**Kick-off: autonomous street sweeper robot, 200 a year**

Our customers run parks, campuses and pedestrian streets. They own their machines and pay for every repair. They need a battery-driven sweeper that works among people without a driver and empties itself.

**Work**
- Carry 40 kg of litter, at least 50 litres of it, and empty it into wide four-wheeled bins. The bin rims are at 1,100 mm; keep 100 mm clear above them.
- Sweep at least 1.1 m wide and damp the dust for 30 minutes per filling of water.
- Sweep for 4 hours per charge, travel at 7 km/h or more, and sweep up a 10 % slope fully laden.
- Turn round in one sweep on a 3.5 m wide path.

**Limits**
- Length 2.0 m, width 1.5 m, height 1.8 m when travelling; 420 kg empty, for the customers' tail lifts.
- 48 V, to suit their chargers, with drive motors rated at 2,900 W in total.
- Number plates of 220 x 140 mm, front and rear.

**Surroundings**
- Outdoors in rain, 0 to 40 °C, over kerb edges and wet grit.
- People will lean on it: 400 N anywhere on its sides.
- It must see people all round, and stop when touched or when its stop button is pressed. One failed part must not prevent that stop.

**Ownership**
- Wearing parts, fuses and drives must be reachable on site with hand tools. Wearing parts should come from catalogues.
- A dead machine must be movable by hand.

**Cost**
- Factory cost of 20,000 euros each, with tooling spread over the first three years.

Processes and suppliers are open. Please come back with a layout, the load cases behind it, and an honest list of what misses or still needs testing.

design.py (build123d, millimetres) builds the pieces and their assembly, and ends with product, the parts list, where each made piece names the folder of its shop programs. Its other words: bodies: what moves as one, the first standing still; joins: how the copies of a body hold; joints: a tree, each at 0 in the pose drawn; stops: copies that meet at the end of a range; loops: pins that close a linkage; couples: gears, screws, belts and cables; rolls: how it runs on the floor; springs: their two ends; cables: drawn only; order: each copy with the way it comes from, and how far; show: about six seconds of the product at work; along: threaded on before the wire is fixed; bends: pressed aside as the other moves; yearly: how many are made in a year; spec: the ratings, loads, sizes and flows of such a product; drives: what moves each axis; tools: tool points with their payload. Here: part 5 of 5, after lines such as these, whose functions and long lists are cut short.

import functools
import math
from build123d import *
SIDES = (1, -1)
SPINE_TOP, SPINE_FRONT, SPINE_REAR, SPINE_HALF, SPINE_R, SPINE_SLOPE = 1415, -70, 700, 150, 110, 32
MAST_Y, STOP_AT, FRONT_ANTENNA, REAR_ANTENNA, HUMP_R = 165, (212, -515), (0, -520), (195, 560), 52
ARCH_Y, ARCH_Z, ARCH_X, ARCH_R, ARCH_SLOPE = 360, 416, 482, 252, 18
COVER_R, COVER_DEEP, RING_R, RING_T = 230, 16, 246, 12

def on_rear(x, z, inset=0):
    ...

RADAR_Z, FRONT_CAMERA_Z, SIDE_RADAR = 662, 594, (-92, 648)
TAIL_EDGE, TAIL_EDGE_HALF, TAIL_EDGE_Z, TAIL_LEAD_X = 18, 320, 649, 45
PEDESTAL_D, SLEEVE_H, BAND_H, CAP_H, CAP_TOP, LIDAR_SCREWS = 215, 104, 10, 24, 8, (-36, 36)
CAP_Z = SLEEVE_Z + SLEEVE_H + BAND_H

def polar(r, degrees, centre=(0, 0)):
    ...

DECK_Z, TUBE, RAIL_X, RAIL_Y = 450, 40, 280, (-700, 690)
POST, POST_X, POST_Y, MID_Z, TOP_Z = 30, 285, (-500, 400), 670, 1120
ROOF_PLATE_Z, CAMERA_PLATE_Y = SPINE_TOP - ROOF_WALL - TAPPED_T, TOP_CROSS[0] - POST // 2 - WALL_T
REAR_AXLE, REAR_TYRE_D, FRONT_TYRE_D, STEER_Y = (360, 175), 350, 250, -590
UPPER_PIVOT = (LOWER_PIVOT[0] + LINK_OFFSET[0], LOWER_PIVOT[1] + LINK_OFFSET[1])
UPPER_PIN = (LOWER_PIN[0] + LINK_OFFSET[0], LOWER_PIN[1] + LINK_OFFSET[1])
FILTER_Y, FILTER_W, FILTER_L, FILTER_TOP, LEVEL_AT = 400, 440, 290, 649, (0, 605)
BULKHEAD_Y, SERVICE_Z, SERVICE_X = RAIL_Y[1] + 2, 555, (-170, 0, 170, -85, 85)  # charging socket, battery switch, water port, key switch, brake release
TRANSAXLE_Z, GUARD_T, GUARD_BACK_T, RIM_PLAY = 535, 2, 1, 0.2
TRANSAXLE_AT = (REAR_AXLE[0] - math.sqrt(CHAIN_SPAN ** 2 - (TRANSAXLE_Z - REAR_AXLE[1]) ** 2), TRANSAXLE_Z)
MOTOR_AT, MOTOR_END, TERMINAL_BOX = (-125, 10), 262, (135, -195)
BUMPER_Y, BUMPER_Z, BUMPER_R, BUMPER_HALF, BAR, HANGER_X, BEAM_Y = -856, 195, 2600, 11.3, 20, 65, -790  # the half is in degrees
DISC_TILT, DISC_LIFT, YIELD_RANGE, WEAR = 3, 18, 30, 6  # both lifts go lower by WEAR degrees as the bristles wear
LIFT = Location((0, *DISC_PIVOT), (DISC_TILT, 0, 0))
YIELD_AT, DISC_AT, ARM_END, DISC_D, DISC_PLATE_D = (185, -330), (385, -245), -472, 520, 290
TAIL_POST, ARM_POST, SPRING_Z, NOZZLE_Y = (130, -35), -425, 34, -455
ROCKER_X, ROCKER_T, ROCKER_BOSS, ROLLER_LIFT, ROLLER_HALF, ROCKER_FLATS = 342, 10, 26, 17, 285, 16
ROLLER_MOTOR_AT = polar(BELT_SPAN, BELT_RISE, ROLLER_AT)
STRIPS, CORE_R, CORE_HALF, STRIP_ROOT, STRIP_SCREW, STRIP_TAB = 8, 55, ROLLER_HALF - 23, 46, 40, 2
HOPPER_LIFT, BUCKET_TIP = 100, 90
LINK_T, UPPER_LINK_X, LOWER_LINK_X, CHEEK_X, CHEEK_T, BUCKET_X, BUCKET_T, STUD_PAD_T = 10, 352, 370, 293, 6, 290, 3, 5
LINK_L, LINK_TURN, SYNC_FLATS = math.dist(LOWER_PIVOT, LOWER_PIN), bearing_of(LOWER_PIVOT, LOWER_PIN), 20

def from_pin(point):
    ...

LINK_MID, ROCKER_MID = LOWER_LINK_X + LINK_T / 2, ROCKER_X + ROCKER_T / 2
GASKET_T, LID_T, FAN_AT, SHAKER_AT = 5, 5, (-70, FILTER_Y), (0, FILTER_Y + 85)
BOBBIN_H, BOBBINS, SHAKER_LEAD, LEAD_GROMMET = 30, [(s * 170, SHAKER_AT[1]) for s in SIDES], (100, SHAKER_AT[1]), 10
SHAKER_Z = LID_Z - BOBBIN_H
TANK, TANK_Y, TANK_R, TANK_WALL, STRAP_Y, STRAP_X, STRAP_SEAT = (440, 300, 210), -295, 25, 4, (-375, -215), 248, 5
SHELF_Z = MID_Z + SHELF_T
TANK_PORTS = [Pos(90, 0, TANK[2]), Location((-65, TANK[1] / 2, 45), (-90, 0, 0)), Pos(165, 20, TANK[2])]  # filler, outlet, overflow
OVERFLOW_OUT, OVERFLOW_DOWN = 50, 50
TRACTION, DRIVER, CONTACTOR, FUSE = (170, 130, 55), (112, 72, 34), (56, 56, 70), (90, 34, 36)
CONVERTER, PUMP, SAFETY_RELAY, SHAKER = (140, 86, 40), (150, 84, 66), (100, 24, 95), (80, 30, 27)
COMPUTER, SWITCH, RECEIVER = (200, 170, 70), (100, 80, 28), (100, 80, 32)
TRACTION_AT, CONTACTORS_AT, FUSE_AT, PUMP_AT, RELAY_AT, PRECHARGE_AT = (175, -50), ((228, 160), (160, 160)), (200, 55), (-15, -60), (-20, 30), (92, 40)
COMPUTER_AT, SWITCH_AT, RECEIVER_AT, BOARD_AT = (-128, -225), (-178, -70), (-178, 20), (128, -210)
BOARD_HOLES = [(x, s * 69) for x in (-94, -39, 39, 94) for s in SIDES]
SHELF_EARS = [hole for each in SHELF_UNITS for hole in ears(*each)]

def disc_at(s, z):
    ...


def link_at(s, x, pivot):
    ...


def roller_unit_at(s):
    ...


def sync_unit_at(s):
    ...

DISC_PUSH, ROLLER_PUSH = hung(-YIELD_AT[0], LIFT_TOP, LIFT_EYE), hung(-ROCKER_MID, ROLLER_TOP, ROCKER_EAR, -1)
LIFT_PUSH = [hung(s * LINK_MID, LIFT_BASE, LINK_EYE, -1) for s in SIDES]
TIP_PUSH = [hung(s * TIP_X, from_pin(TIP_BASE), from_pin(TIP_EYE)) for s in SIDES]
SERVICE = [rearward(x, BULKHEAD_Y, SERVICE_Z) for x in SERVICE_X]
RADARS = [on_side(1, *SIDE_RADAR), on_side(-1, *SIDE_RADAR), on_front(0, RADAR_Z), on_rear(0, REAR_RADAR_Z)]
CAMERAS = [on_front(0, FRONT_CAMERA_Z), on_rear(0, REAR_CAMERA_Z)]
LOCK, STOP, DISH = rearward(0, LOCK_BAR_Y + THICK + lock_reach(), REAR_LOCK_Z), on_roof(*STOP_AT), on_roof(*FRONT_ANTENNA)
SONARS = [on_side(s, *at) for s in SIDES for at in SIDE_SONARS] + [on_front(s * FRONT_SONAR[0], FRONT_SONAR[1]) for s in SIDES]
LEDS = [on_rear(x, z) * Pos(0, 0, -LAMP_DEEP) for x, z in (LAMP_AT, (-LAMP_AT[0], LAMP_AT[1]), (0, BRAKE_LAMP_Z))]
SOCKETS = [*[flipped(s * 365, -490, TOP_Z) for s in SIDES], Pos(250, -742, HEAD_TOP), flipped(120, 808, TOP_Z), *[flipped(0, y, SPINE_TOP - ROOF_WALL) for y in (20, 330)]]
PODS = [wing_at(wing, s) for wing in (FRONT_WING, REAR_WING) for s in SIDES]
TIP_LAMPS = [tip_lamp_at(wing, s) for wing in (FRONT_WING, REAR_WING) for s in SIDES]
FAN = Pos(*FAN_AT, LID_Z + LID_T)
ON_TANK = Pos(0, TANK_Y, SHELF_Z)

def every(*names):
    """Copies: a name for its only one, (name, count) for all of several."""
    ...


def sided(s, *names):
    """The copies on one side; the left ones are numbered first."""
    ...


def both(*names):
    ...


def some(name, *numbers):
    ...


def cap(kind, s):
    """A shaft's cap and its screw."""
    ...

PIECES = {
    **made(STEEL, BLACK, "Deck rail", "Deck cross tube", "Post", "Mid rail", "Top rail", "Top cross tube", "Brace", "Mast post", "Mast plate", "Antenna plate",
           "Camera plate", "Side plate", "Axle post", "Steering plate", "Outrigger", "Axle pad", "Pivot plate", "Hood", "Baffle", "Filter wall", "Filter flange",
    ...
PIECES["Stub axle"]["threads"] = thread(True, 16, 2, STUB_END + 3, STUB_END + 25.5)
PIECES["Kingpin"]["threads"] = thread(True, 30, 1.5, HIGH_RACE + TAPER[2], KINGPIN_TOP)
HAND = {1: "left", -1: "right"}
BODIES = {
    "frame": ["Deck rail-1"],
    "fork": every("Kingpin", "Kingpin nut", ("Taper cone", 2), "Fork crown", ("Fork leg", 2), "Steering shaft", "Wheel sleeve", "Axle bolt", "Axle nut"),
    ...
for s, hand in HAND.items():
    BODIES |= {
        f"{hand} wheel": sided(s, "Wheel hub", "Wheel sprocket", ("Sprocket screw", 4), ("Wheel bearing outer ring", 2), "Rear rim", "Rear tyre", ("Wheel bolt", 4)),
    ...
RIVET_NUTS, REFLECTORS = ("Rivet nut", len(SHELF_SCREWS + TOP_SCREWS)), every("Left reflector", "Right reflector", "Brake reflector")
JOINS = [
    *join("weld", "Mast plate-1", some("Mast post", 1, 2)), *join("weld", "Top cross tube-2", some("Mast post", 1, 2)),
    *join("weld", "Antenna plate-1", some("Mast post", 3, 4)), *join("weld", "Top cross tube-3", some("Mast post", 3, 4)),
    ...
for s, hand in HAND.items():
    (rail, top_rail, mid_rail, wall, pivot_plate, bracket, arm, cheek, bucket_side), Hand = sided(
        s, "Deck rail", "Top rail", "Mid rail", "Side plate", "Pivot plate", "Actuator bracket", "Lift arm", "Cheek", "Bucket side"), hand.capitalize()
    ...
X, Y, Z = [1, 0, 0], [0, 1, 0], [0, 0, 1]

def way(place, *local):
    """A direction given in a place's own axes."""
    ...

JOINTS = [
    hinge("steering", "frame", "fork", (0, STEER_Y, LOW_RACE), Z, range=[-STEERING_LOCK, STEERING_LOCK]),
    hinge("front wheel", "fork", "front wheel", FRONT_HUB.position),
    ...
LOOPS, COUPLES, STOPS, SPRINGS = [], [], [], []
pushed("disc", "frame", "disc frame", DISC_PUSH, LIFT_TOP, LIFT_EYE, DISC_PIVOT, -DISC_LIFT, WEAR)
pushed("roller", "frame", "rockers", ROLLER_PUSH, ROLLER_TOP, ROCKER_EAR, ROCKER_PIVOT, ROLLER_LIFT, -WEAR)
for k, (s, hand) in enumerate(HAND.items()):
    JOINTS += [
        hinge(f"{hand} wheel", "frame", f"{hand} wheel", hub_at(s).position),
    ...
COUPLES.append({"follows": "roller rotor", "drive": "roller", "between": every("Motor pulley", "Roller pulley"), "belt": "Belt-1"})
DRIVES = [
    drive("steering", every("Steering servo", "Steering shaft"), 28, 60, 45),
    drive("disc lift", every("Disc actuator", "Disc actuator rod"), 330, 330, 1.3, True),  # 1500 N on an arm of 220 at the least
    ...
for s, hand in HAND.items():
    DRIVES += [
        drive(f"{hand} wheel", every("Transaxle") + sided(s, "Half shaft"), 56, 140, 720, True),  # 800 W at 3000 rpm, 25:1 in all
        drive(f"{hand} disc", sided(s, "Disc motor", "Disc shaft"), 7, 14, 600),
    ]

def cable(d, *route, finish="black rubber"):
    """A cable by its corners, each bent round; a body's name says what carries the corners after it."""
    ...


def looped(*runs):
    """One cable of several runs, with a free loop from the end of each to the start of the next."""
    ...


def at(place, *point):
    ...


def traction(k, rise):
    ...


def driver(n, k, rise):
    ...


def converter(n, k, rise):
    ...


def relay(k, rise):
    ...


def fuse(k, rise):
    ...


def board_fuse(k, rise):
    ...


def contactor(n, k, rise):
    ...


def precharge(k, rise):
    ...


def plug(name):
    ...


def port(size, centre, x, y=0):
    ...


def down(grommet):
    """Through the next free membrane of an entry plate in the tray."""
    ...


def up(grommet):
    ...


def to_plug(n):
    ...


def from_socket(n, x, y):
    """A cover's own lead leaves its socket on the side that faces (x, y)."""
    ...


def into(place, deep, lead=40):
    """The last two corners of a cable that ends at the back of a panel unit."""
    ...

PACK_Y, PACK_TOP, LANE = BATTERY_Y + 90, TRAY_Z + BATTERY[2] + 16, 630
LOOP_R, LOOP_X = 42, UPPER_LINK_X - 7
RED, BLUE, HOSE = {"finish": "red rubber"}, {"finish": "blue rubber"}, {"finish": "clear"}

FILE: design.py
# Side panels, nose, rear cover and roof each unplug at a keyed harness connector. The plugs on the units, hose clips, the tee at the pump and the ties
#   that hold each run to the frame aren't drawn
# The body is open underneath, so the pack and the units on the shelf are sealed types; the computer and the board lie in a gasketed box under the roof.
# 48 V, 150 A (170 A for seconds): pack, isolator switch, main fuse, two 200 A contactors in series, on 25 mm2 cable. Behind them hang the traction controller
#   (2 x 50 A), five brushless drivers (30 A each) and the 24 V converter. The charging socket feeds the pack through its management board.
#   At a start the first contactor closes, the precharge relay fills the drivers' capacitors round the second with 2.3 A, and the second closes 2 s later.
# 24 V, 20 A: from that converter through the 20 A board fuse on the shelf to the chassis board, which feeds six linear actuators, the pump and the shaker.
# 12 V, 20 A: from the logic converter, ahead of the contactors, on a lead each to the safety relay with the coils (10 W), the computer with its cameras and
#   radars (78 W), the switch (55 W), the receiver (6 W) and, behind the 5 A board fuse on the shelf, the chassis board's logic, lamps and sonars.
#   The switch feeds the five lidars (44 W) over Ethernet.
# Transaxle: each motor's phases from its own channel of the traction controller (cable 12), its encoder and spring-applied brake on that channel's input
#   and brake output (cable 7). A channel whose wheel runs light stops both.
# Drivers, from the right: right disc, steering with its absolute encoder, fan, roller, left disc; phases and Hall sensors share one cable each.
# Chassis board: a bridge for each lift actuator (5 A), each tip actuator (2.7 A) and the disc and roller actuators (1.5 A each), with their absolute
#   position in the same cable; low-side switches for pump, shaker and lamps; RS-485 for the sonars; an analogue input for the level sensor.
# CAN joins the computer, the chassis board, the drivers, the traction controller and the pack. Radars and cameras go to the computer, lidars to the switch.
# Stop: the mushroom switch in series with the tail's contact edge, the bumper's contact edge and the key switch lie in the safety relay's two channels. Each channel drops one contactor and reads
#   its mirror contact, so a welded one still lets the other cut, and bars the next start. Every drive loses power, both brakes close and the self-locking
#   actuators hold; a signalling contact tells the chassis board. Held in its sprung position, the key mutes the bumper alone, for backing off at a creep.
CABLES = [
    # 48 V: pack, switch, fuse, contactor, controllers
    cable(10, (170, PACK_Y, PACK_TOP), (170, PACK_Y, LANE + 20), (240, -120, LANE), (240, 590, LANE), (0, 580, SERVICE_Z + 5), (0, BULKHEAD_Y - 40, SERVICE_Z + 5), **RED),
    cable(10, (0, BULKHEAD_Y - 40, SERVICE_Z - 5), (0, 590, SERVICE_Z - 5), (258, 590, 550), (258, 300, 550), (258, 300, 800), *fuse(1, 800)[::-1], **RED),
    cable(10, *fuse(0, 820), *contactor(0, 0, 820)[::-1], **RED),
    cable(10, *contactor(0, 1, 820), *contactor(1, 1, 820)[::-1], **RED),
    cable(10, *contactor(1, 0, 835), *traction(4, 835)[::-1], **RED),
    cable(4, *contactor(1, 1, 790), *precharge(0, 790)[::-1], **RED),
    cable(4, *precharge(1, 780), *contactor(1, 0, 780)[::-1], **RED),
    cable(10, (100, PACK_Y, PACK_TOP), (100, PACK_Y, LANE + 25), (230, -310, 620), (325, -310, 620), (325, -310, 800), *traction(3, 800)[::-1]),
    cable(10, *into(SERVICE[0], 34, 75)[::-1], (-245, 583, LANE), (-245, -100, LANE), (-170, PACK_Y, LANE + 25), (-170, PACK_Y, PACK_TOP)),
    cable(9, *traction(2, 800), *driver(4, 0, 800)[::-1], **RED),
    *[cable(9, *driver(n + 1, 1, 770), *driver(n, 0, 770)[::-1], **RED) for n in range(4)],
    cable(7, *driver(0, 1, 790), *converter(0, 0, 790)[::-1], **RED),
    cable(6, *fuse(0, 825), *converter(1, 0, 825)[::-1], **RED),
    # motors
    cable(8, *driver(1, 3, 840), (-245, -100, 840), (-245, -560, 840), (0, STEER_Y, 740), (0, STEER_Y, DECK_Z + 198)),
    cable(9, *driver(3, 3, 900), (322, -128, 900), (322, -128, 590), (110, -128, 590), (110, -128, 420), "rockers", (110, *ROLLER_MOTOR_AT), (ROCKER_X - 150, *ROLLER_MOTOR_AT)),
    cable(7, *driver(2, 3, 880), (*FAN_AT, 890), at(FAN, 0, 0, 162)),
    # chassis board
    cable(8, *plug("supply"), *down(1), *board_fuse(0, 900)[::-1], **RED),
    cable(8, *board_fuse(1, 890), *converter(0, 3, 890)[::-1], **RED),
    cable(5, *plug("logic"), *down(1), *board_fuse(3, 900)[::-1], **RED),
    cable(5, *board_fuse(2, 880), *converter(1, 3, 880)[::-1], **RED),
    cable(5, *plug("bus"), *down(1), *driver(4, 2, 900)[::-1], **BLUE),
    *[cable(5, *driver(n + 1, 2, 750), *driver(n, 2, 750)[::-1], **BLUE) for n in range(4)],
    cable(5, *plug("bus"), *port(COMPUTER, COMPUTER_AT, 80, 60)[::-1], **BLUE),
    cable(5, *driver(0, 2, 760), (-320, 100, 760), (-320, -280, 760), (-320, -280, 622), (-170, -300, 622), (-170, -300, PACK_TOP - 16), **BLUE),
    cable(5, *driver(4, 2, 785), *traction(0, 785)[::-1], **BLUE),
    cable(5, *plug("stop"), *down(1), *relay(3, 900)[::-1]),
    cable(5, *plug("pump"), *down(2), (30, PUMP_AT[1], 900), (30, PUMP_AT[1], SHELF_Z + 58)),
    cable(5, *plug("shaker"), *down(2), (*SHAKER_LEAD, 930), (*SHAKER_LEAD, SHAKER_Z + 10), (SHAKER[0] / 2, SHAKER_AT[1], SHAKER_Z + 12)),
    cable(6, *plug("disc"), *down(2), (-236, -130, 925), (-236, -570, 925), (-185, -622, 740), "disc actuator", at(DISC_PUSH, -42, 0, -50), at(DISC_PUSH, -42, 0, 15)),
    cable(6, *plug("roller"), *down(2), (-ROCKER_MID, 30, 925), (-ROCKER_MID, 30, 560), "roller actuator", at(ROLLER_PUSH, -50, 0, -50), at(ROLLER_PUSH, -50, 0, 15)),
    cable(4, *plug("sensors"), *down(2), (-20, 605, 930), (*LEVEL_AT, 700), (*LEVEL_AT, DECK_Z + 53)),
    cable(6, *plug("lamps"), *down(2), (120, 700, 940), *to_plug(3)),
    cable(4, *from_socket(3, 0, -1)[:1], (120, 784, TOP_Z - 12), (120, 784, 1060), (50, 700, 1060), (50, 700, 1230), *into(LEDS[2], 0)),
    *[cable(3, *from_socket(3, s, 0), (s * 170, 780, 800), *into(LEDS[k], 0, 30)) for k, s in enumerate(SIDES)],
    *[cable(4, *plug("lamps"), *up(1), *to_plug(n)) for n in (4, 5)],
    cable(3, *plug("lamps"), *up(1), (6, MAST_Y, 1200), (6, MAST_Y, CAP_Z - 40), (60, MAST_Y, CAP_Z - 5), (PEDESTAL_D / 2 - 10, MAST_Y, CAP_Z - 5)),
    # stop circuit
    cable(5, *relay(0, 915), (-20, 110, 915), (-20, 110, 1200), *to_plug(4), **RED),
    cable(5, *from_socket(4, 0, -1), (60, -120, 1320), (STOP_AT[0], -420, 1170), *into(STOP, 47), **RED),
    cable(4, *relay(0, 895), (110, 700, 925), *to_plug(3), **RED),
    cable(4, *from_socket(3, -1, 0), (60, 800, 1000), (TAIL_LEAD_X, 795, 760), *into(on_rear(TAIL_LEAD_X, TAIL_EDGE_Z), 0), **RED),
    cable(4, *relay(1, 905), (-228, -130, 905), (-228, -560, 905), (-215, -712, 560), (-215, -712, 420), (-110, -750, 330), (-100, -760, 228), (-100, BUMPER_Y - 17, 228), (-100, BUMPER_Y - 17, BUMPER_Z + 9), **RED),
    *[cable(5, *relay(2, 850), (x + 12, y, 850), (x + 12, y, SHELF_Z + CONTACTOR[2]), **RED) for x, y in CONTACTORS_AT],
    cable(4, *relay(2, 815), *precharge(2, 815)[::-1], **RED),
    cable(4, *converter(1, 1, 860), *relay(3, 860)[::-1], **RED),
    cable(4, *relay(2, 905), (SERVICE_X[3], 600, 905), *into(SERVICE[3], 20, 72)),
    # computer, cameras, lidars and antennas
    cable(6, *port(COMPUTER, COMPUTER_AT, 50, 60), *down(0), *converter(1, 2, 900)[::-1], **RED),
    cable(6, *port(SWITCH, SWITCH_AT, 35, -25), *down(0), *converter(1, 2, 890)[::-1], **RED),
    cable(4, *port(RECEIVER, RECEIVER_AT, 0, -20), *down(0), *converter(1, 1, 880)[::-1], **RED),
    cable(5, *port(COMPUTER, COMPUTER_AT, -50, 60), *port(SWITCH, SWITCH_AT, -35, -25)[::-1], **BLUE),
    cable(5, *port(SWITCH, SWITCH_AT, -35, 25), *port(RECEIVER, RECEIVER_AT, -35)[::-1], **BLUE),
    cable(6, *port(SWITCH, SWITCH_AT, 35, 25), *up(0), (-3, MAST_Y, 1210), (-3, MAST_Y, CAP_Z + CAP_H), **BLUE),
    cable(5, *port(COMPUTER, COMPUTER_AT, 20, 60), *up(0), (0, -560, 1176), (0, CAMERA_PLATE_Y, 1176), **BLUE),
    cable(8, *port(COMPUTER, COMPUTER_AT, 0, 60), *down(0), (30, -130, 920), (30, -600, 920), (250, -690, 800), *to_plug(2), **BLUE),
    cable(4, *from_socket(2, -1, 0), (120, -725, 540), *into(CAMERAS[0], 30, 35), **BLUE),
    cable(4, *from_socket(2, -1, 0), (140, -720, 600), *into(RADARS[2], 20), **BLUE),
    cable(4, *plug("sensors"), *down(2), (255, -130, 915), (255, -560, 915), (255, -690, 800), *to_plug(2)),
    cable(3, *from_socket(2, 1, 0), (335, -700, 480), (335, -675, 460), (335, -675, 380), *into(SONARS[6], 18, 25)),
    cable(3, *from_socket(2, -1, 0), (0, -760, 490), (-300, -735, 490), (-335, -675, 470), (-335, -675, 380), *into(SONARS[7], 18, 25)),
    cable(8, *port(COMPUTER, COMPUTER_AT, -20, 60), *down(0), (100, 700, 950), *to_plug(3), **BLUE),
    cable(4, *from_socket(3, -1, 0), (50, 796, 1075), *into(CAMERAS[1], 30, 22), **BLUE),
    cable(4, *from_socket(3, -1, 0), (55, 800, 1000), (45, 790, 790), *into(RADARS[3], 20), **BLUE),
    cable(4, *port(RECEIVER, RECEIVER_AT, 35, -20), *up(0), *to_plug(4)),
    cable(4, *from_socket(4, 0, -1), (0, -120, 1320), (0, -440, 1230), *into(DISH, 20)),
    # water: filler, overflow and vent, suction
    cable(12, (SERVICE_X[2], BULKHEAD_Y - 30, SERVICE_Z), (SERVICE_X[2], 605, SERVICE_Z), (235, 600, 955), (250, -100, 955), (90, TANK_Y, 965), at(ON_TANK * TANK_PORTS[0], 0, 0, 26), **HOSE),
    cable(32, at(ON_TANK * TANK_PORTS[2], 0, -OVERFLOW_DOWN, OVERFLOW_OUT), (172, -565, SHELF_Z + TANK[2] + OVERFLOW_OUT), (180, -565, 420), **HOSE),
    cable(12, at(ON_TANK * TANK_PORTS[1], 0, 0, 26), (PUMP_AT[0] - 50, PUMP_AT[1] - PUMP[1] / 2, SHELF_Z + 45), **HOSE),
]

for k, (s, hand) in enumerate(HAND.items()):
    link, motor, nozzle = link_at(s, UPPER_LINK_X, UPPER_PIVOT), disc_at(s, 50), LIFT * Pos(s * YIELD_AT[0], NOZZLE_Y, TUBE / 2)
    beside = LINK_T / 2 - s * (UPPER_LINK_X + LINK_T / 2 - LOOP_X)
    front_pod, rear_pod, front_lamp, rear_lamp = PODS[k], PODS[k + 2], TIP_LAMPS[k], TIP_LAMPS[k + 2]
    box, brake = [Vector(s * x, TRANSAXLE_AT[0] + y, TRANSAXLE_Z + MOTOR_AT[1]) for x, y in ((TERMINAL_BOX[0] + 35, TERMINAL_BOX[1]), (MOTOR_END, MOTOR_AT[0]))]
    CABLES += [
        cable(12, *traction(1, 860), (s * 322, box.Y, 860), (s * 322, box.Y, box.Z), box),
        cable(7, *traction(0, 880), (s * 335, brake.Y, 880), (s * 335, brake.Y, brake.Z), brake),
        cable(5, *into(SERVICE[4], 40, 45)[::-1], (s * 236, 600, 605), (s * 236, brake.Y, 630), (s * 236, brake.Y, brake.Z + 44)),  # Bowden cable of the brake release
        cable(7, *driver(4 - 4 * k, 3, 870), (s * 340, -200, 870), (s * 340, -310, 560), (s * 335, -310, 360), "disc frame", at(LIFT, s * 230, -60, 50),
              f"{hand} yield arm", at(motor, -s * 100, -30, 0), at(motor, -s * 37, 0, 0)),
        cable(8, *plug(f"{hand} lift"), *down(1), (s * LINK_MID, 180, 920), (s * LINK_MID, 330, 920), f"{hand} lift actuator", at(LIFT_PUSH[k], -50, 0, 250), at(LIFT_PUSH[k], -46, 0, 156)),
        looped(cable(6, *plug(f"{hand} tip"), *down(1), (s * 335, 350, 935), (s * 335, 380, UPPER_PIVOT[1] + LOOP_R), (s * 335, 445, UPPER_PIVOT[1] + LOOP_R)),
               cable(6, f"{hand} upper link", *[at(link, *point, beside) for point in ((0, LOOP_R), (50, LOOP_R), (105, -38))],
                     *[at(link, *point, LINK_T / 2) for point in ((170, -30), (545, 4), (850, 7), (915, -LOOP_R))], at(link, LINK_L, -LOOP_R, beside)),
               cable(6, "hopper", (s * 335, *polar(LOOP_R, -35, UPPER_PIN)), (s * 330, 795, 210), f"{hand} tip actuator", at(TIP_PUSH[k], -44, 0, -45), at(TIP_PUSH[k], -44, 0, 15))),
        cable(3, *plug("lamps"), *down(2), (s * 365, -130, 930), *to_plug(k)),
        cable(3, *from_socket(k, 0, 1), (s * 420, -350, 1050), (s * 425, 120, 900), (s * 430, ARCH_Y, ARCH_Z + COVER_R + 3), (s * ARCH_X, ARCH_Y, ARCH_Z + COVER_R + 3)),
        cable(3, *from_socket(4, s, 0), (s * 110, -20, 1340), (s * 345, -520, 1180), (s * 372, -645, 1183), at(front_pod, 30, 0, 36), *into(front_lamp, 8, 15)),
        cable(3, *from_socket(5, s, 0), (s * 140, 380, 1340), (s * 330, 660, 1290), (s * 384, 794, 1303), at(rear_pod, 30, 0, 36), *into(rear_lamp, 8, 15)),
        cable(5, *port(SWITCH, SWITCH_AT, 15 * s, -25), *up(0), *to_plug(4), **BLUE),
        cable(5, *from_socket(4, s, 0), (s * 100, -20, 1335), (s * 335, -520, 1170), (s * 368, -648, 1172), at(front_pod, 0, 0, 40), at(front_pod, 0, 0, 14), **BLUE),
        cable(5, *port(SWITCH, SWITCH_AT, 15 * s, 25), *up(0), (0, 120, 1220), *to_plug(5), **BLUE),
        cable(5, *from_socket(5, s, 0), (s * 130, 380, 1335), (s * 320, 660, 1285), (s * 382, 797, 1297), at(rear_pod, 0, 0, 38), at(rear_pod, 0, 0, 14), **BLUE),
        cable(4, *port(RECEIVER, RECEIVER_AT, 20 * s, 20), *up(0), (s * 130, 100, 1230), (s * REAR_ANTENNA[0], REAR_ANTENNA[1], 1300), (s * REAR_ANTENNA[0], REAR_ANTENNA[1], SPINE_TOP - 16)),
        cable(4, *port(COMPUTER, COMPUTER_AT, 80, -30 - 20 * k), *down(0), (s * 372, -130, 925), *to_plug(k), **BLUE),
        cable(4, *from_socket(k, 0, 1), (s * 405, -350, 1040), (s * 400, SIDE_RADAR[0], 800), *into(RADARS[k], 20), **BLUE),
        cable(3, *plug("sensors"), *down(2), (s * 410, -250, 920), (s * 410, -250, 365), *into(SONARS[3 * k + 1], 18, 16)),
        cable(3, *plug("sensors"), *down(2), (s * 410, -256, 920), (s * 410, -256, 365), (s * 433, -400, 365), *into(SONARS[3 * k], 18, 14)),
        cable(3, *plug("sensors"), *down(2), (s * 410, 120, 925), (s * 412, 612, 620), (s * 412, 612, 365), *into(SONARS[3 * k + 2], 18, 16)),
        cable(6, (PUMP_AT[0] - 50, PUMP_AT[1] + PUMP[1] / 2, SHELF_Z + 45), (PUMP_AT[0] - 50, 8, SHELF_Z + 45), (-95, 0, 835), (s * 260, -130, 835), (s * 260, -545, 800), (s * 230, -545, 320),
              "disc frame", at(nozzle, 0, 0, 95), at(nozzle, 0, 0, 52), **HOSE),
    ]

ABOVE, UNDER, FRONT, REAR, LEFT, RIGHT = Z, [0, 0, -1], [0, -1, 0], Y, X, [-1, 0, 0]
OUT = {1: LEFT, -1: RIGHT}


def put(copies, start=None, travel=60):
    return {"put": copies, "from": start, "travel": travel} if start else {"put": copies}


def in_turn(copies, start, travel=60):
    return [put([copy], start, travel) for copy in copies]


def led(copies, *path):
    return {"put": copies, "path": [list(move) for move in path]}


def group(name, *steps):
    return {"group": name, "steps": list(steps)}


def mounted(name, place, nut):
    """A unit through a panel, then its nut from behind."""
    return [put([name], way(place)), put([nut], way(place, 0, 0, -1))]


def capped(kind, s, start=None):
    return in_turn(cap(kind, s), start or OUT[s], 30)


def frame_steps():
    yield put(["Deck rail-1"])
    yield put(every(("Deck cross tube", 5)), RIGHT)
    yield put(["Deck rail-2"], RIGHT)
    for names in (both(("Post", 2), "Axle pad"), both("Mid rail"), both("Top rail"), every(("Top cross tube", 4)), every(("Mast post", 4)), every("Mast plate", "Antenna plate")):
        yield put(names, ABOVE, 500 if "Mid rail-1" in names else 60)
    yield put(every("Camera plate"), FRONT)
    yield put(every("Hood", "Steering plate"), UNDER)
    yield put(every("Battery tray"), ABOVE, 150)
    yield from in_turn(both("Filter wall") + every("Filter flange"), ABOVE)
    yield put(every("Bulkhead", "Lock bar"), REAR)
    yield put(both("Tow eye"), REAR)
    yield put(every("Lift gallows"), ABOVE)
    for s in SIDES:
        yield put(sided(s, "Brace"), OUT[s], 100)
        yield put(sided(s, "Side plate", "Pivot plate"), OUT[s])
        yield put(sided(s, "Axle post"), OUT[s])
        yield put(sided(s, "Stub axle", ("Outrigger", 2), "Pivot stud", "Actuator bracket"), OUT[s])
        yield put(sided(s, "Actuator lug"), ABOVE)
    yield put(every("Baffle"), UNDER, 200)
    yield from in_turn(every("Lug shelf", "Roller lug"), RIGHT)
    yield put(every(("Clinch nut", 3)) + both(RIVET_NUTS), ABOVE, 20)  # after the frame is coated


def roller_steps():
    yield group("roller", put(every("Roller shaft")), put(every("Roller core"), RIGHT, 700), put(both("Roller bolt"), REAR), put(both("Roller nut"), FRONT),
                put(every(("Roller bristles", STRIPS)), RIGHT, 560), put(every(("Strip screw", STRIPS)), RIGHT, 20))
    yield put(["@roller"], UNDER, 300)
    for s in SIDES:
        yield put(sided(s, "Rocker bush", "Shaft curtain"), OUT[s], 100)
    yield put(every("Rocker shaft"), LEFT, 720)
    for s, hand in HAND.items():
        motor = [put(every("Roller motor", "Roller motor shaft"), RIGHT), put(every(("Roller motor screw", 4)), LEFT)] if s > 0 else []
        yield put(sided(s, "Rocker spacer"), OUT[s])
        yield group(f"{hand} rocker", put(every(f"{hand.capitalize()} rocker")), put(sided(s, "Roller bearing", "Roller bearing ring"), OUT[-s]),
                    *[put(sided(s, (name, 2)), OUT[-s]) for name in ("Roller bearing washer", "Roller bearing bolt")], *motor)
        yield put([f"@{hand} rocker"], OUT[s], 200)
        yield put(sided(s, "Roller set screw"), way(roller_unit_at(s), 0, 1, 0), 10)
        yield from capped("Rocker", s)
        yield put(sided(s, "Rocker set screw"), UNDER, 25)
    yield put(every("Guard back"), LEFT)
    yield put(every("Roller key"), REAR, 20)
    yield put(every("Motor pulley", "Roller pulley"), LEFT)
    yield put(every(("Pulley set screw", 2)), REAR, 15)
    yield {"put": every("Belt"), "in_place": "wound"}  # it goes on with the pulleys, and the motor slides in its slots to tension it
    for copies in (("Guard post", 2), "Belt guard", ("Guard screw", 2)):
        yield put(every(copies), LEFT)
    yield led(every("Roller actuator", "Roller actuator rod"), (0, 45, 0), (-200, 0, 0))
    yield put(some("Small clevis pin", 3, 4), RIGHT)
    yield put(some("Small pin clip", 3, 4), REAR, 20)
    yield put(every("Front flap", "Rear skirt"), FRONT, 20)
    yield put(every(("Flap strip", 2)), FRONT, 20)
    yield put(every(("Flap screw", 8)), FRONT, 20)
    yield put(every(("Flap nut", 8), "Hopper seal", "Hood seal"), REAR, 10)
    for s in SIDES:
        yield put(sided(s, "Side seal"), OUT[-s], 30)
        yield from in_turn(sided(s, "Side skirt", "Skirt strip"), UNDER)
        yield put(sided(s, ("Skirt screw", 4)), OUT[s], 20)


def running_gear_steps():
    yield led(every("Transaxle") + both("Half shaft"), (0, 0, 25), (0, -140, 0), (800, 0, 0))
    for s, hand in HAND.items():
        yield put(sided(s, ("Transaxle washer", 2)), ABOVE)
        yield put(sided(s, ("Transaxle screw", 2)), ABOVE)
        for copies in (("Chain spacer", 2), "Chain back", ("Chain post", 2)):
            yield put(sided(s, copies), OUT[s], 140)
        inner, outer = zip(sided(s, ("Wheel bearing outer ring", 2)), sided(s, ("Wheel bearing inner ring", 2)))
        yield group(f"{hand} hub", put(sided(s, "Wheel hub")), put(list(inner), OUT[-s]), put(sided(s, "Hub spacer"), OUT[s]), put(list(outer), OUT[s]),
                    put(sided(s, "Wheel sprocket"), OUT[-s]), put(sided(s, ("Sprocket screw", 4)), OUT[-s]))
        yield put([f"@{hand} hub"], OUT[s], 120)
        yield from in_turn(sided(s, "Hub washer", "Hub nut", "Drive sprocket"), OUT[s])
        yield from capped("Sprocket", s)
        yield {"put": sided(s, "Chain"), "in_place": "wound"}  # laid round its sprockets and closed by a connecting link
        yield put(sided(s, "Chain case"), OUT[s], 140)
        yield put(sided(s, ("Case screw", 2)), OUT[s])
        yield put(sided(s, "Rear rim", "Rear tyre"), OUT[s], 100)
        yield put(sided(s, ("Wheel bolt", 4)), OUT[s])
    yield group("head", put(every("Steering head")), put(["Taper cup-1", "Taper cone-1"], UNDER), put(every("Kingpin seal"), UNDER), put(["Taper cup-2", "Taper cone-2"] + every("Head dowel", "Diamond pin"), ABOVE))
    yield group("fork", put(every("Fork crown")), put(every("Kingpin"), ABOVE), put(both("Fork leg"), UNDER), put(["@head"], ABOVE, 170), put(every("Kingpin nut"), ABOVE),
                put(every("Front rim", "Front tyre", "Wheel sleeve"), UNDER, 200), put(every("Axle bolt"), LEFT, 150), put(every("Axle nut"), RIGHT))
    yield put(["@fork"], UNDER)
    yield put(every(("Head screw", 4)), ABOVE)
    yield put(every("Steering servo", "Steering shaft"), ABOVE)
    yield put(every(("Servo screw", 4)), ABOVE, 230)


def disc_steps():
    up, down = way(LIFT), way(LIFT, 0, 0, -1)
    yield group("disc frame", put(every("Lift tube")), *[put(sided(s, "Lift arm"), OUT[s], 150) for s in SIDES], put(both("Yield boss", "Arm post") + every("Lift ear"), up),
                *[put(sided(s, "Lift bush"), OUT[s]) for s in SIDES], put(some("Yield bush", 1, 3) + both("Nozzle nut"), up), put(some("Yield bush", 2, 4), down),
                put(every("Left nozzle", "Right nozzle"), up))
    yield put(["@disc frame"], UNDER, 200)
    yield put(every("Lift axle"), LEFT, 640)
    for s, hand in HAND.items():
        yield from capped("Lift axle", s)
        yield group(f"{hand} yield arm", put(sided(s, "Yield arm")), put(sided(s, "Yield stud", ("Stop pin", 2), "Tail post"), up), put(sided(s, "Disc motor", "Disc shaft"), up),
                    put(sided(s, ("Disc motor screw", 4)), down), put(sided(s, "Disc hub"), down), *capped("Disc", s, down))
        yield put([f"@{hand} yield arm"], down, 100)
        yield from capped("Yield", s, up)
        yield put(sided(s, "Yield spring"), up, 30)
        yield put(sided(s, "Brush plate", "Disc bristles"), down)
        yield put(sided(s, ("Brush bolt", 3)), down)
    yield led(every("Disc actuator", "Disc actuator rod"), (0, -30, 0), (-40, 0, 0), (0, 0, 320), (-400, 0, 0))
    yield put(some("Small clevis pin", 1, 2), RIGHT, 40)
    yield put(some("Small pin clip", 1, 2), REAR, 20)
    yield group("hanger", put(every("Hanger plate")), put(both("Hanger arm"), UNDER), put(every("Hanger beam"), FRONT))
    yield put(["@hanger"], FRONT, 100)
    yield put(every(("Hanger screw", 4)), UNDER, 30)
    yield group("bumper", put(every("Bumper bar")), put(every("Contact edge"), FRONT))
    yield put(["Bumper clamp-2"], UNDER, 20)
    yield put(["@bumper"], FRONT)
    yield put(["Bumper clamp-1"], FRONT, 100)
    yield put(every(("Bumper bolt", 4)), ABOVE)
    yield put(every(("Bumper nut", 4)), UNDER, 20)


def hopper_steps():
    for s in SIDES:
        yield put(sided(s, "Sync bearing", "Sync bearing ring"), OUT[s])
        yield put(sided(s, ("Sync bearing washer", 2)), OUT[s])
        yield put(sided(s, ("Sync bearing bolt", 2)), OUT[s])
        yield put(sided(s, ("Sync bearing nut", 2)), OUT[-s])
    yield put(every("Sync shaft"), LEFT, 780)
    yield group("bucket", put(every("Bucket floor")), put(["Bucket side-1"], LEFT), put(every("Bucket tube"), RIGHT), put(["Bucket side-2"], RIGHT),
                *[put(sided(s, name), OUT[s]) for name in ("Stud pad", "Bucket stud", "Bucket bush") for s in SIDES])
    yield group("hopper frame", put(every("Hopper back")), *[put(sided(s, "Cheek"), OUT[s]) for s in SIDES], *[put(sided(s, "Lower stud", "Upper stud", "Cheek stud"), OUT[s]) for s in SIDES],
                put(every("Floor seal"), ABOVE, 20), put(both("Back seal"), FRONT), put(every("Tube seal"), FRONT))
    yield group("hopper", put(["@hopper frame"]), put(["@bucket"], FRONT, 300), put(every("Tip axle"), LEFT, 620), *capped("Tip axle", 1), *capped("Tip axle", -1),
                *[put(sided(s, "Tip actuator", "Tip actuator rod"), OUT[s]) for s in SIDES], put(every(("Stud clip", 4)), REAR, 20), put(["Number plate-2"], REAR))
    yield put(["@hopper"], REAR, 600)
    for s, hand in HAND.items():
        yield put(sided(s, "Sync set screw"), way(sync_unit_at(s), 0, 1, 0), 10)
        for name, bushes, kinds in (("Upper link", BODIES[f"{hand} upper link"][1:], ("Pivot", "Upper pin")), ("Lower link", some("Link bush", 5 if s > 0 else 6), ("Sync", "Lower pin"))):
            yield group(f"{hand} {name.lower()}", put(sided(s, name)), put(bushes, OUT[-s]))
            yield put([f"@{hand} {name.lower()}"], OUT[s])
            for kind in kinds:
                yield from capped(kind, s)
        yield put(sided(s, "Lift actuator", "Lift actuator rod"), way(LIFT_PUSH[s < 0], -1, 0, 0), 80)
        yield put(sided(s, ("Large clevis pin", 2)), OUT[s])
        yield put(sided(s, ("Large pin clip", 2)), REAR, 20)


def equipment_steps():
    yield put(every("Level sensor"), UNDER, 70)
    yield put(every("Sensor nut"), ABOVE)
    for k, name in enumerate(every("Charge socket", "Battery switch", "Water port", "Key switch", "Brake release")):
        yield from mounted(name, SERVICE[k], f"Service nut-{k + 1}")
    yield put(every("Filter"), ABOVE, 170)
    yield group("shaker", put(every("Shaker bar")), put(every("Shaker", ("Bobbin", 2)), ABOVE), put(both("Shaker screw"), ABOVE))
    yield group("lid", put(every("Filter lid")), put(["@shaker"], UNDER), put(both("Bobbin screw") + every("Lid grommet"), ABOVE))
    yield put(["@lid"], ABOVE)
    yield put(every(("Lid screw", 6)), ABOVE)
    yield put(every("Fan housing", "Fan impeller"), ABOVE)
    yield put(every(("Fan screw", 3)), ABOVE, 20)
    yield put(every("Battery"), ABOVE, 330)
    yield put(every(("Battery screw", 4)), ABOVE, 20)
    yield put(every(("Battery nut", 4)), UNDER, 20)
    units = every("Tank", "Pump", "Traction controller", ("Contactor", 2), "Precharge relay", "Main fuse", "Board fuses", "Safety relay", "Actuator converter", "Logic converter", ("Motor driver", 5))
    yield group("shelf", put(every("Shelf")), put(units, ABOVE), put(every("Float valve", "Overflow", ("Tank strap", 2)), ABOVE, 230), put(every("Tank fitting"), REAR, 12),
                put(every(("Strap screw", 4), ("Unit screw", len(SHELF_EARS))), ABOVE, 20))
    yield led(["@shelf"], (0, 0, 10), (720, 0, 0))
    for s in SIDES:
        yield led(sided(s, ("Shelf screw", 3)), (0, 0, 40), (s * 200, 0, 0))
    yield group("box cover", put(every("Electronics cover")), put(both("Box seal"), UNDER, 160), put(some("Grommet", 4, 5), ABOVE))
    yield group("electronics", put(every("Electronics tray")), put(every(("Standoff", len(BOARD_HOLES))), UNDER), put(every(("Grommet", 3), "Computer", "Ethernet switch", "Receiver", "Chassis board"), ABOVE),
                put(every(("Computer screw", 6), ("Board screw", len(BOARD_HOLES))), ABOVE, 20), put(every(("Computer nut", 6)), UNDER, 20), put(["@box cover"], ABOVE, 160))
    yield put(["@electronics"], ABOVE, 160)
    yield put(both(("Tray screw", 2), ("Top rib screw", 2), "Top tail screw"), ABOVE, 30)
    yield put(every(("Low tail screw", 3)), UNDER, 30)
    yield put(every("Camera bar"), FRONT)
    yield put(every(("Camera screw", 2)), REAR)


def connector(n):
    return put([f"Harness socket-{n + 1}", f"Harness plug-{n + 1}"], way(SOCKETS[n]))


def shell_steps():
    for k, (s, hand) in enumerate(HAND.items()):
        Hand = hand.capitalize()
        sonars = [put([name], way(SONARS[3 * k + j]), 30) for j, name in enumerate(sided(s, ("Sonar", 3)))]
        yield group(f"{hand} apron", put(every(f"{Hand} apron")), put(sided(s, "Apron rib"), OUT[-s]), *sonars)
        yield put([f"@{hand} apron"], OUT[s], 200)
        yield put(sided(s, ("Apron screw", 2)), UNDER, 20)
        yield group(f"{hand} belt rib", put(sided(s, "Belt rib")), put(sided(s, ("Rib insert", 2)), ABOVE, 20))
        yield group(f"{hand} panel", put(every(f"{Hand} panel")), put([f"@{hand} belt rib"], OUT[-s]), put(sided(s, "Top rib"), OUT[-s]), connector(k),
                    put(every(f"{Hand} quarter", f"{Hand} strip") + sided(s, "Wheel cover", "Light ring"), OUT[s]), put(sided(s, "Ring tape"), OUT[s]), *mounted(f"Radar-{k + 1}", RADARS[k], f"Panel nut-{k + 1}"))
    for k, reflector in enumerate(REFLECTORS):
        yield group(f"lamp {k + 1}", put([reflector]), put([f"Lamp module-{k + 1}"], REAR))
    yield group("rear cover", put(every("Rear cover")), put(every("Low tail rib", "Top tail rib"), FRONT), put(every("Left lamp lens", "Right lamp lens", "Brake lens", "Tail edge"), REAR),
                *in_turn(["@lamp 1", "@lamp 2", "@lamp 3"], FRONT), connector(3), *mounted("Radar-4", RADARS[3], "Panel nut-4"), *mounted("Round camera-2", CAMERAS[1], "Panel nut-6"))
    wings = [f"{hand} {end} wing" for end in ("front", "rear") for hand in ("Left", "Right")]
    for k, (wing, lamp) in enumerate(zip(wings, both("Front tip lamp") + both("Rear tip lamp"))):
        yield group(wing.lower(), put(every(f"{wing} tub")), put(some("Pod nut", 2 * k + 1, 2 * k + 2), ABOVE), put([lamp], way(TIP_LAMPS[k]), 20), put(every(f"{wing} cover"), ABOVE),
                    put([f"Corner lidar-{k + 1}", f"Corner lidar dome-{k + 1}"], UNDER), put(some("Pod screw", 2 * k + 1, 2 * k + 2), UNDER))
    for s, hand in HAND.items():
        yield group(f"{hand} foot", put(sided(s, "Roof foot")), put(sided(s, "Foot nut"), ABOVE, 20))
    yield group("roof", put(every("Roof")), *in_turn(["@left foot", "@right foot"], UNDER, 100), *[put([f"@{wing.lower()}"], way(place, -1, 0, 1), 100) for wing, place in zip(wings, PODS)],
                put(every("Stop button", "Stop button head"), way(STOP)), put(["Panel nut-7"], way(STOP, 0, 0, -1)), *mounted("Front antenna-1", DISH, "Panel nut-8"), connector(4), connector(5))
    yield put(["@roof"], ABOVE, 400)
    yield put(both("Foot screw"), UNDER)
    yield put(both("Rear antenna") + every("Pedestal gasket", ("Mast pillar", 4)), ABOVE)
    yield group("lidar", put(every("Pedestal cap")), put(every("Lidar", "Lidar window"), ABOVE), put(every(("Lidar screw", 2)), UNDER),
                *in_turn(every("Amber band", "Band tape", "Pedestal sleeve"), UNDER))
    yield put(["@lidar"], ABOVE, 150)
    yield put(every(("Mast screw", 4)), ABOVE, 160)
    yield group("nose", put(every("Front trim")), put(every("Front shell", "Front apron"), REAR), put(every("Nose rib"), REAR, 200), put(every("Visor", "Plate holder"), FRONT),
                put(every("Camera housing", "Number plate"), FRONT), *[put([f"Sonar-{k + 1}"], way(SONARS[k]), 30) for k in (6, 7)],
                *mounted("Radar-3", RADARS[2], "Panel nut-3"), *mounted("Round camera-1", CAMERAS[0], "Panel nut-5"), connector(2))
    yield put(["@nose"], FRONT, 300)
    yield put(both("Housing screw"), FRONT, 70)
    yield put(every(("Nose screw", 4)), UNDER, 20)
    # Side panels and rear cover go on last and come off alone, from outside: the panels for shelf, fuses, pump and transaxle, the cover for the filter.
    for s, hand in HAND.items():
        yield put([f"@{hand} panel"], OUT[s], 250)
        front, rear = sided(s, ("Belt rib screw", 2))
        yield led([front], (0, 0, -200), (s * 320, 0, 0))
        yield put([rear], UNDER, 30)
    yield put(["@rear cover"], REAR, 150)
    yield put(every("Cover lock"), REAR, 100)


SWEEP = {"left disc": 720, "right disc": 720, "roller": 1440, "fan": 2880}
product = {
    "name": "Driverless street sweeper",
    "yearly": 200,
    "pieces": PIECES,
    "bodies": BODIES,
    "joins": JOINS,
    "joints": JOINTS,
    "loops": LOOPS,
    "couples": COUPLES,
    "stops": STOPS,
    "springs": SPRINGS,
    "bends": [[curtain, "Roller shaft-1"] for curtain in both("Shaft curtain")],
    "drives": DRIVES,
    "tools": [{"on": "Bucket floor-1", "at": [0, *from_pin((-130, 90))], "payload_kg": 40}],
    "rolls": {"along": FRONT, "wheels": [["left wheel", "Rear tyre-1"], ["right wheel", "Rear tyre-2"], ["front wheel", "Front tyre-1"]]},
    "cables": CABLES,
    "order": [*frame_steps(), *roller_steps(), *running_gear_steps(), *disc_steps(), *equipment_steps(), *hopper_steps(), *shell_steps()],
    "show": [
        {"move": {"roll": 600, **SWEEP}, "seconds": 2, "steady": True},
        {"move": {"steering": 45, "disc lift": DISC_LIFT, "roller lift": ROLLER_LIFT}, "seconds": 1},
        {"move": {"hopper lift": HOPPER_LIFT}, "seconds": 1.5},
        {"move": {"bucket tip": BUCKET_TIP}, "seconds": 1},
        {"move": {"bucket tip": 0}, "seconds": 0.7},
        {"move": {"hopper lift": 0, "steering": 0, "disc lift": 0, "roller lift": 0}, "seconds": 1.3},
    ],
    "spec": {"size": [1800, 1290, 1615], "grams": 330000, "volts": 48, "watts": 2900},
}
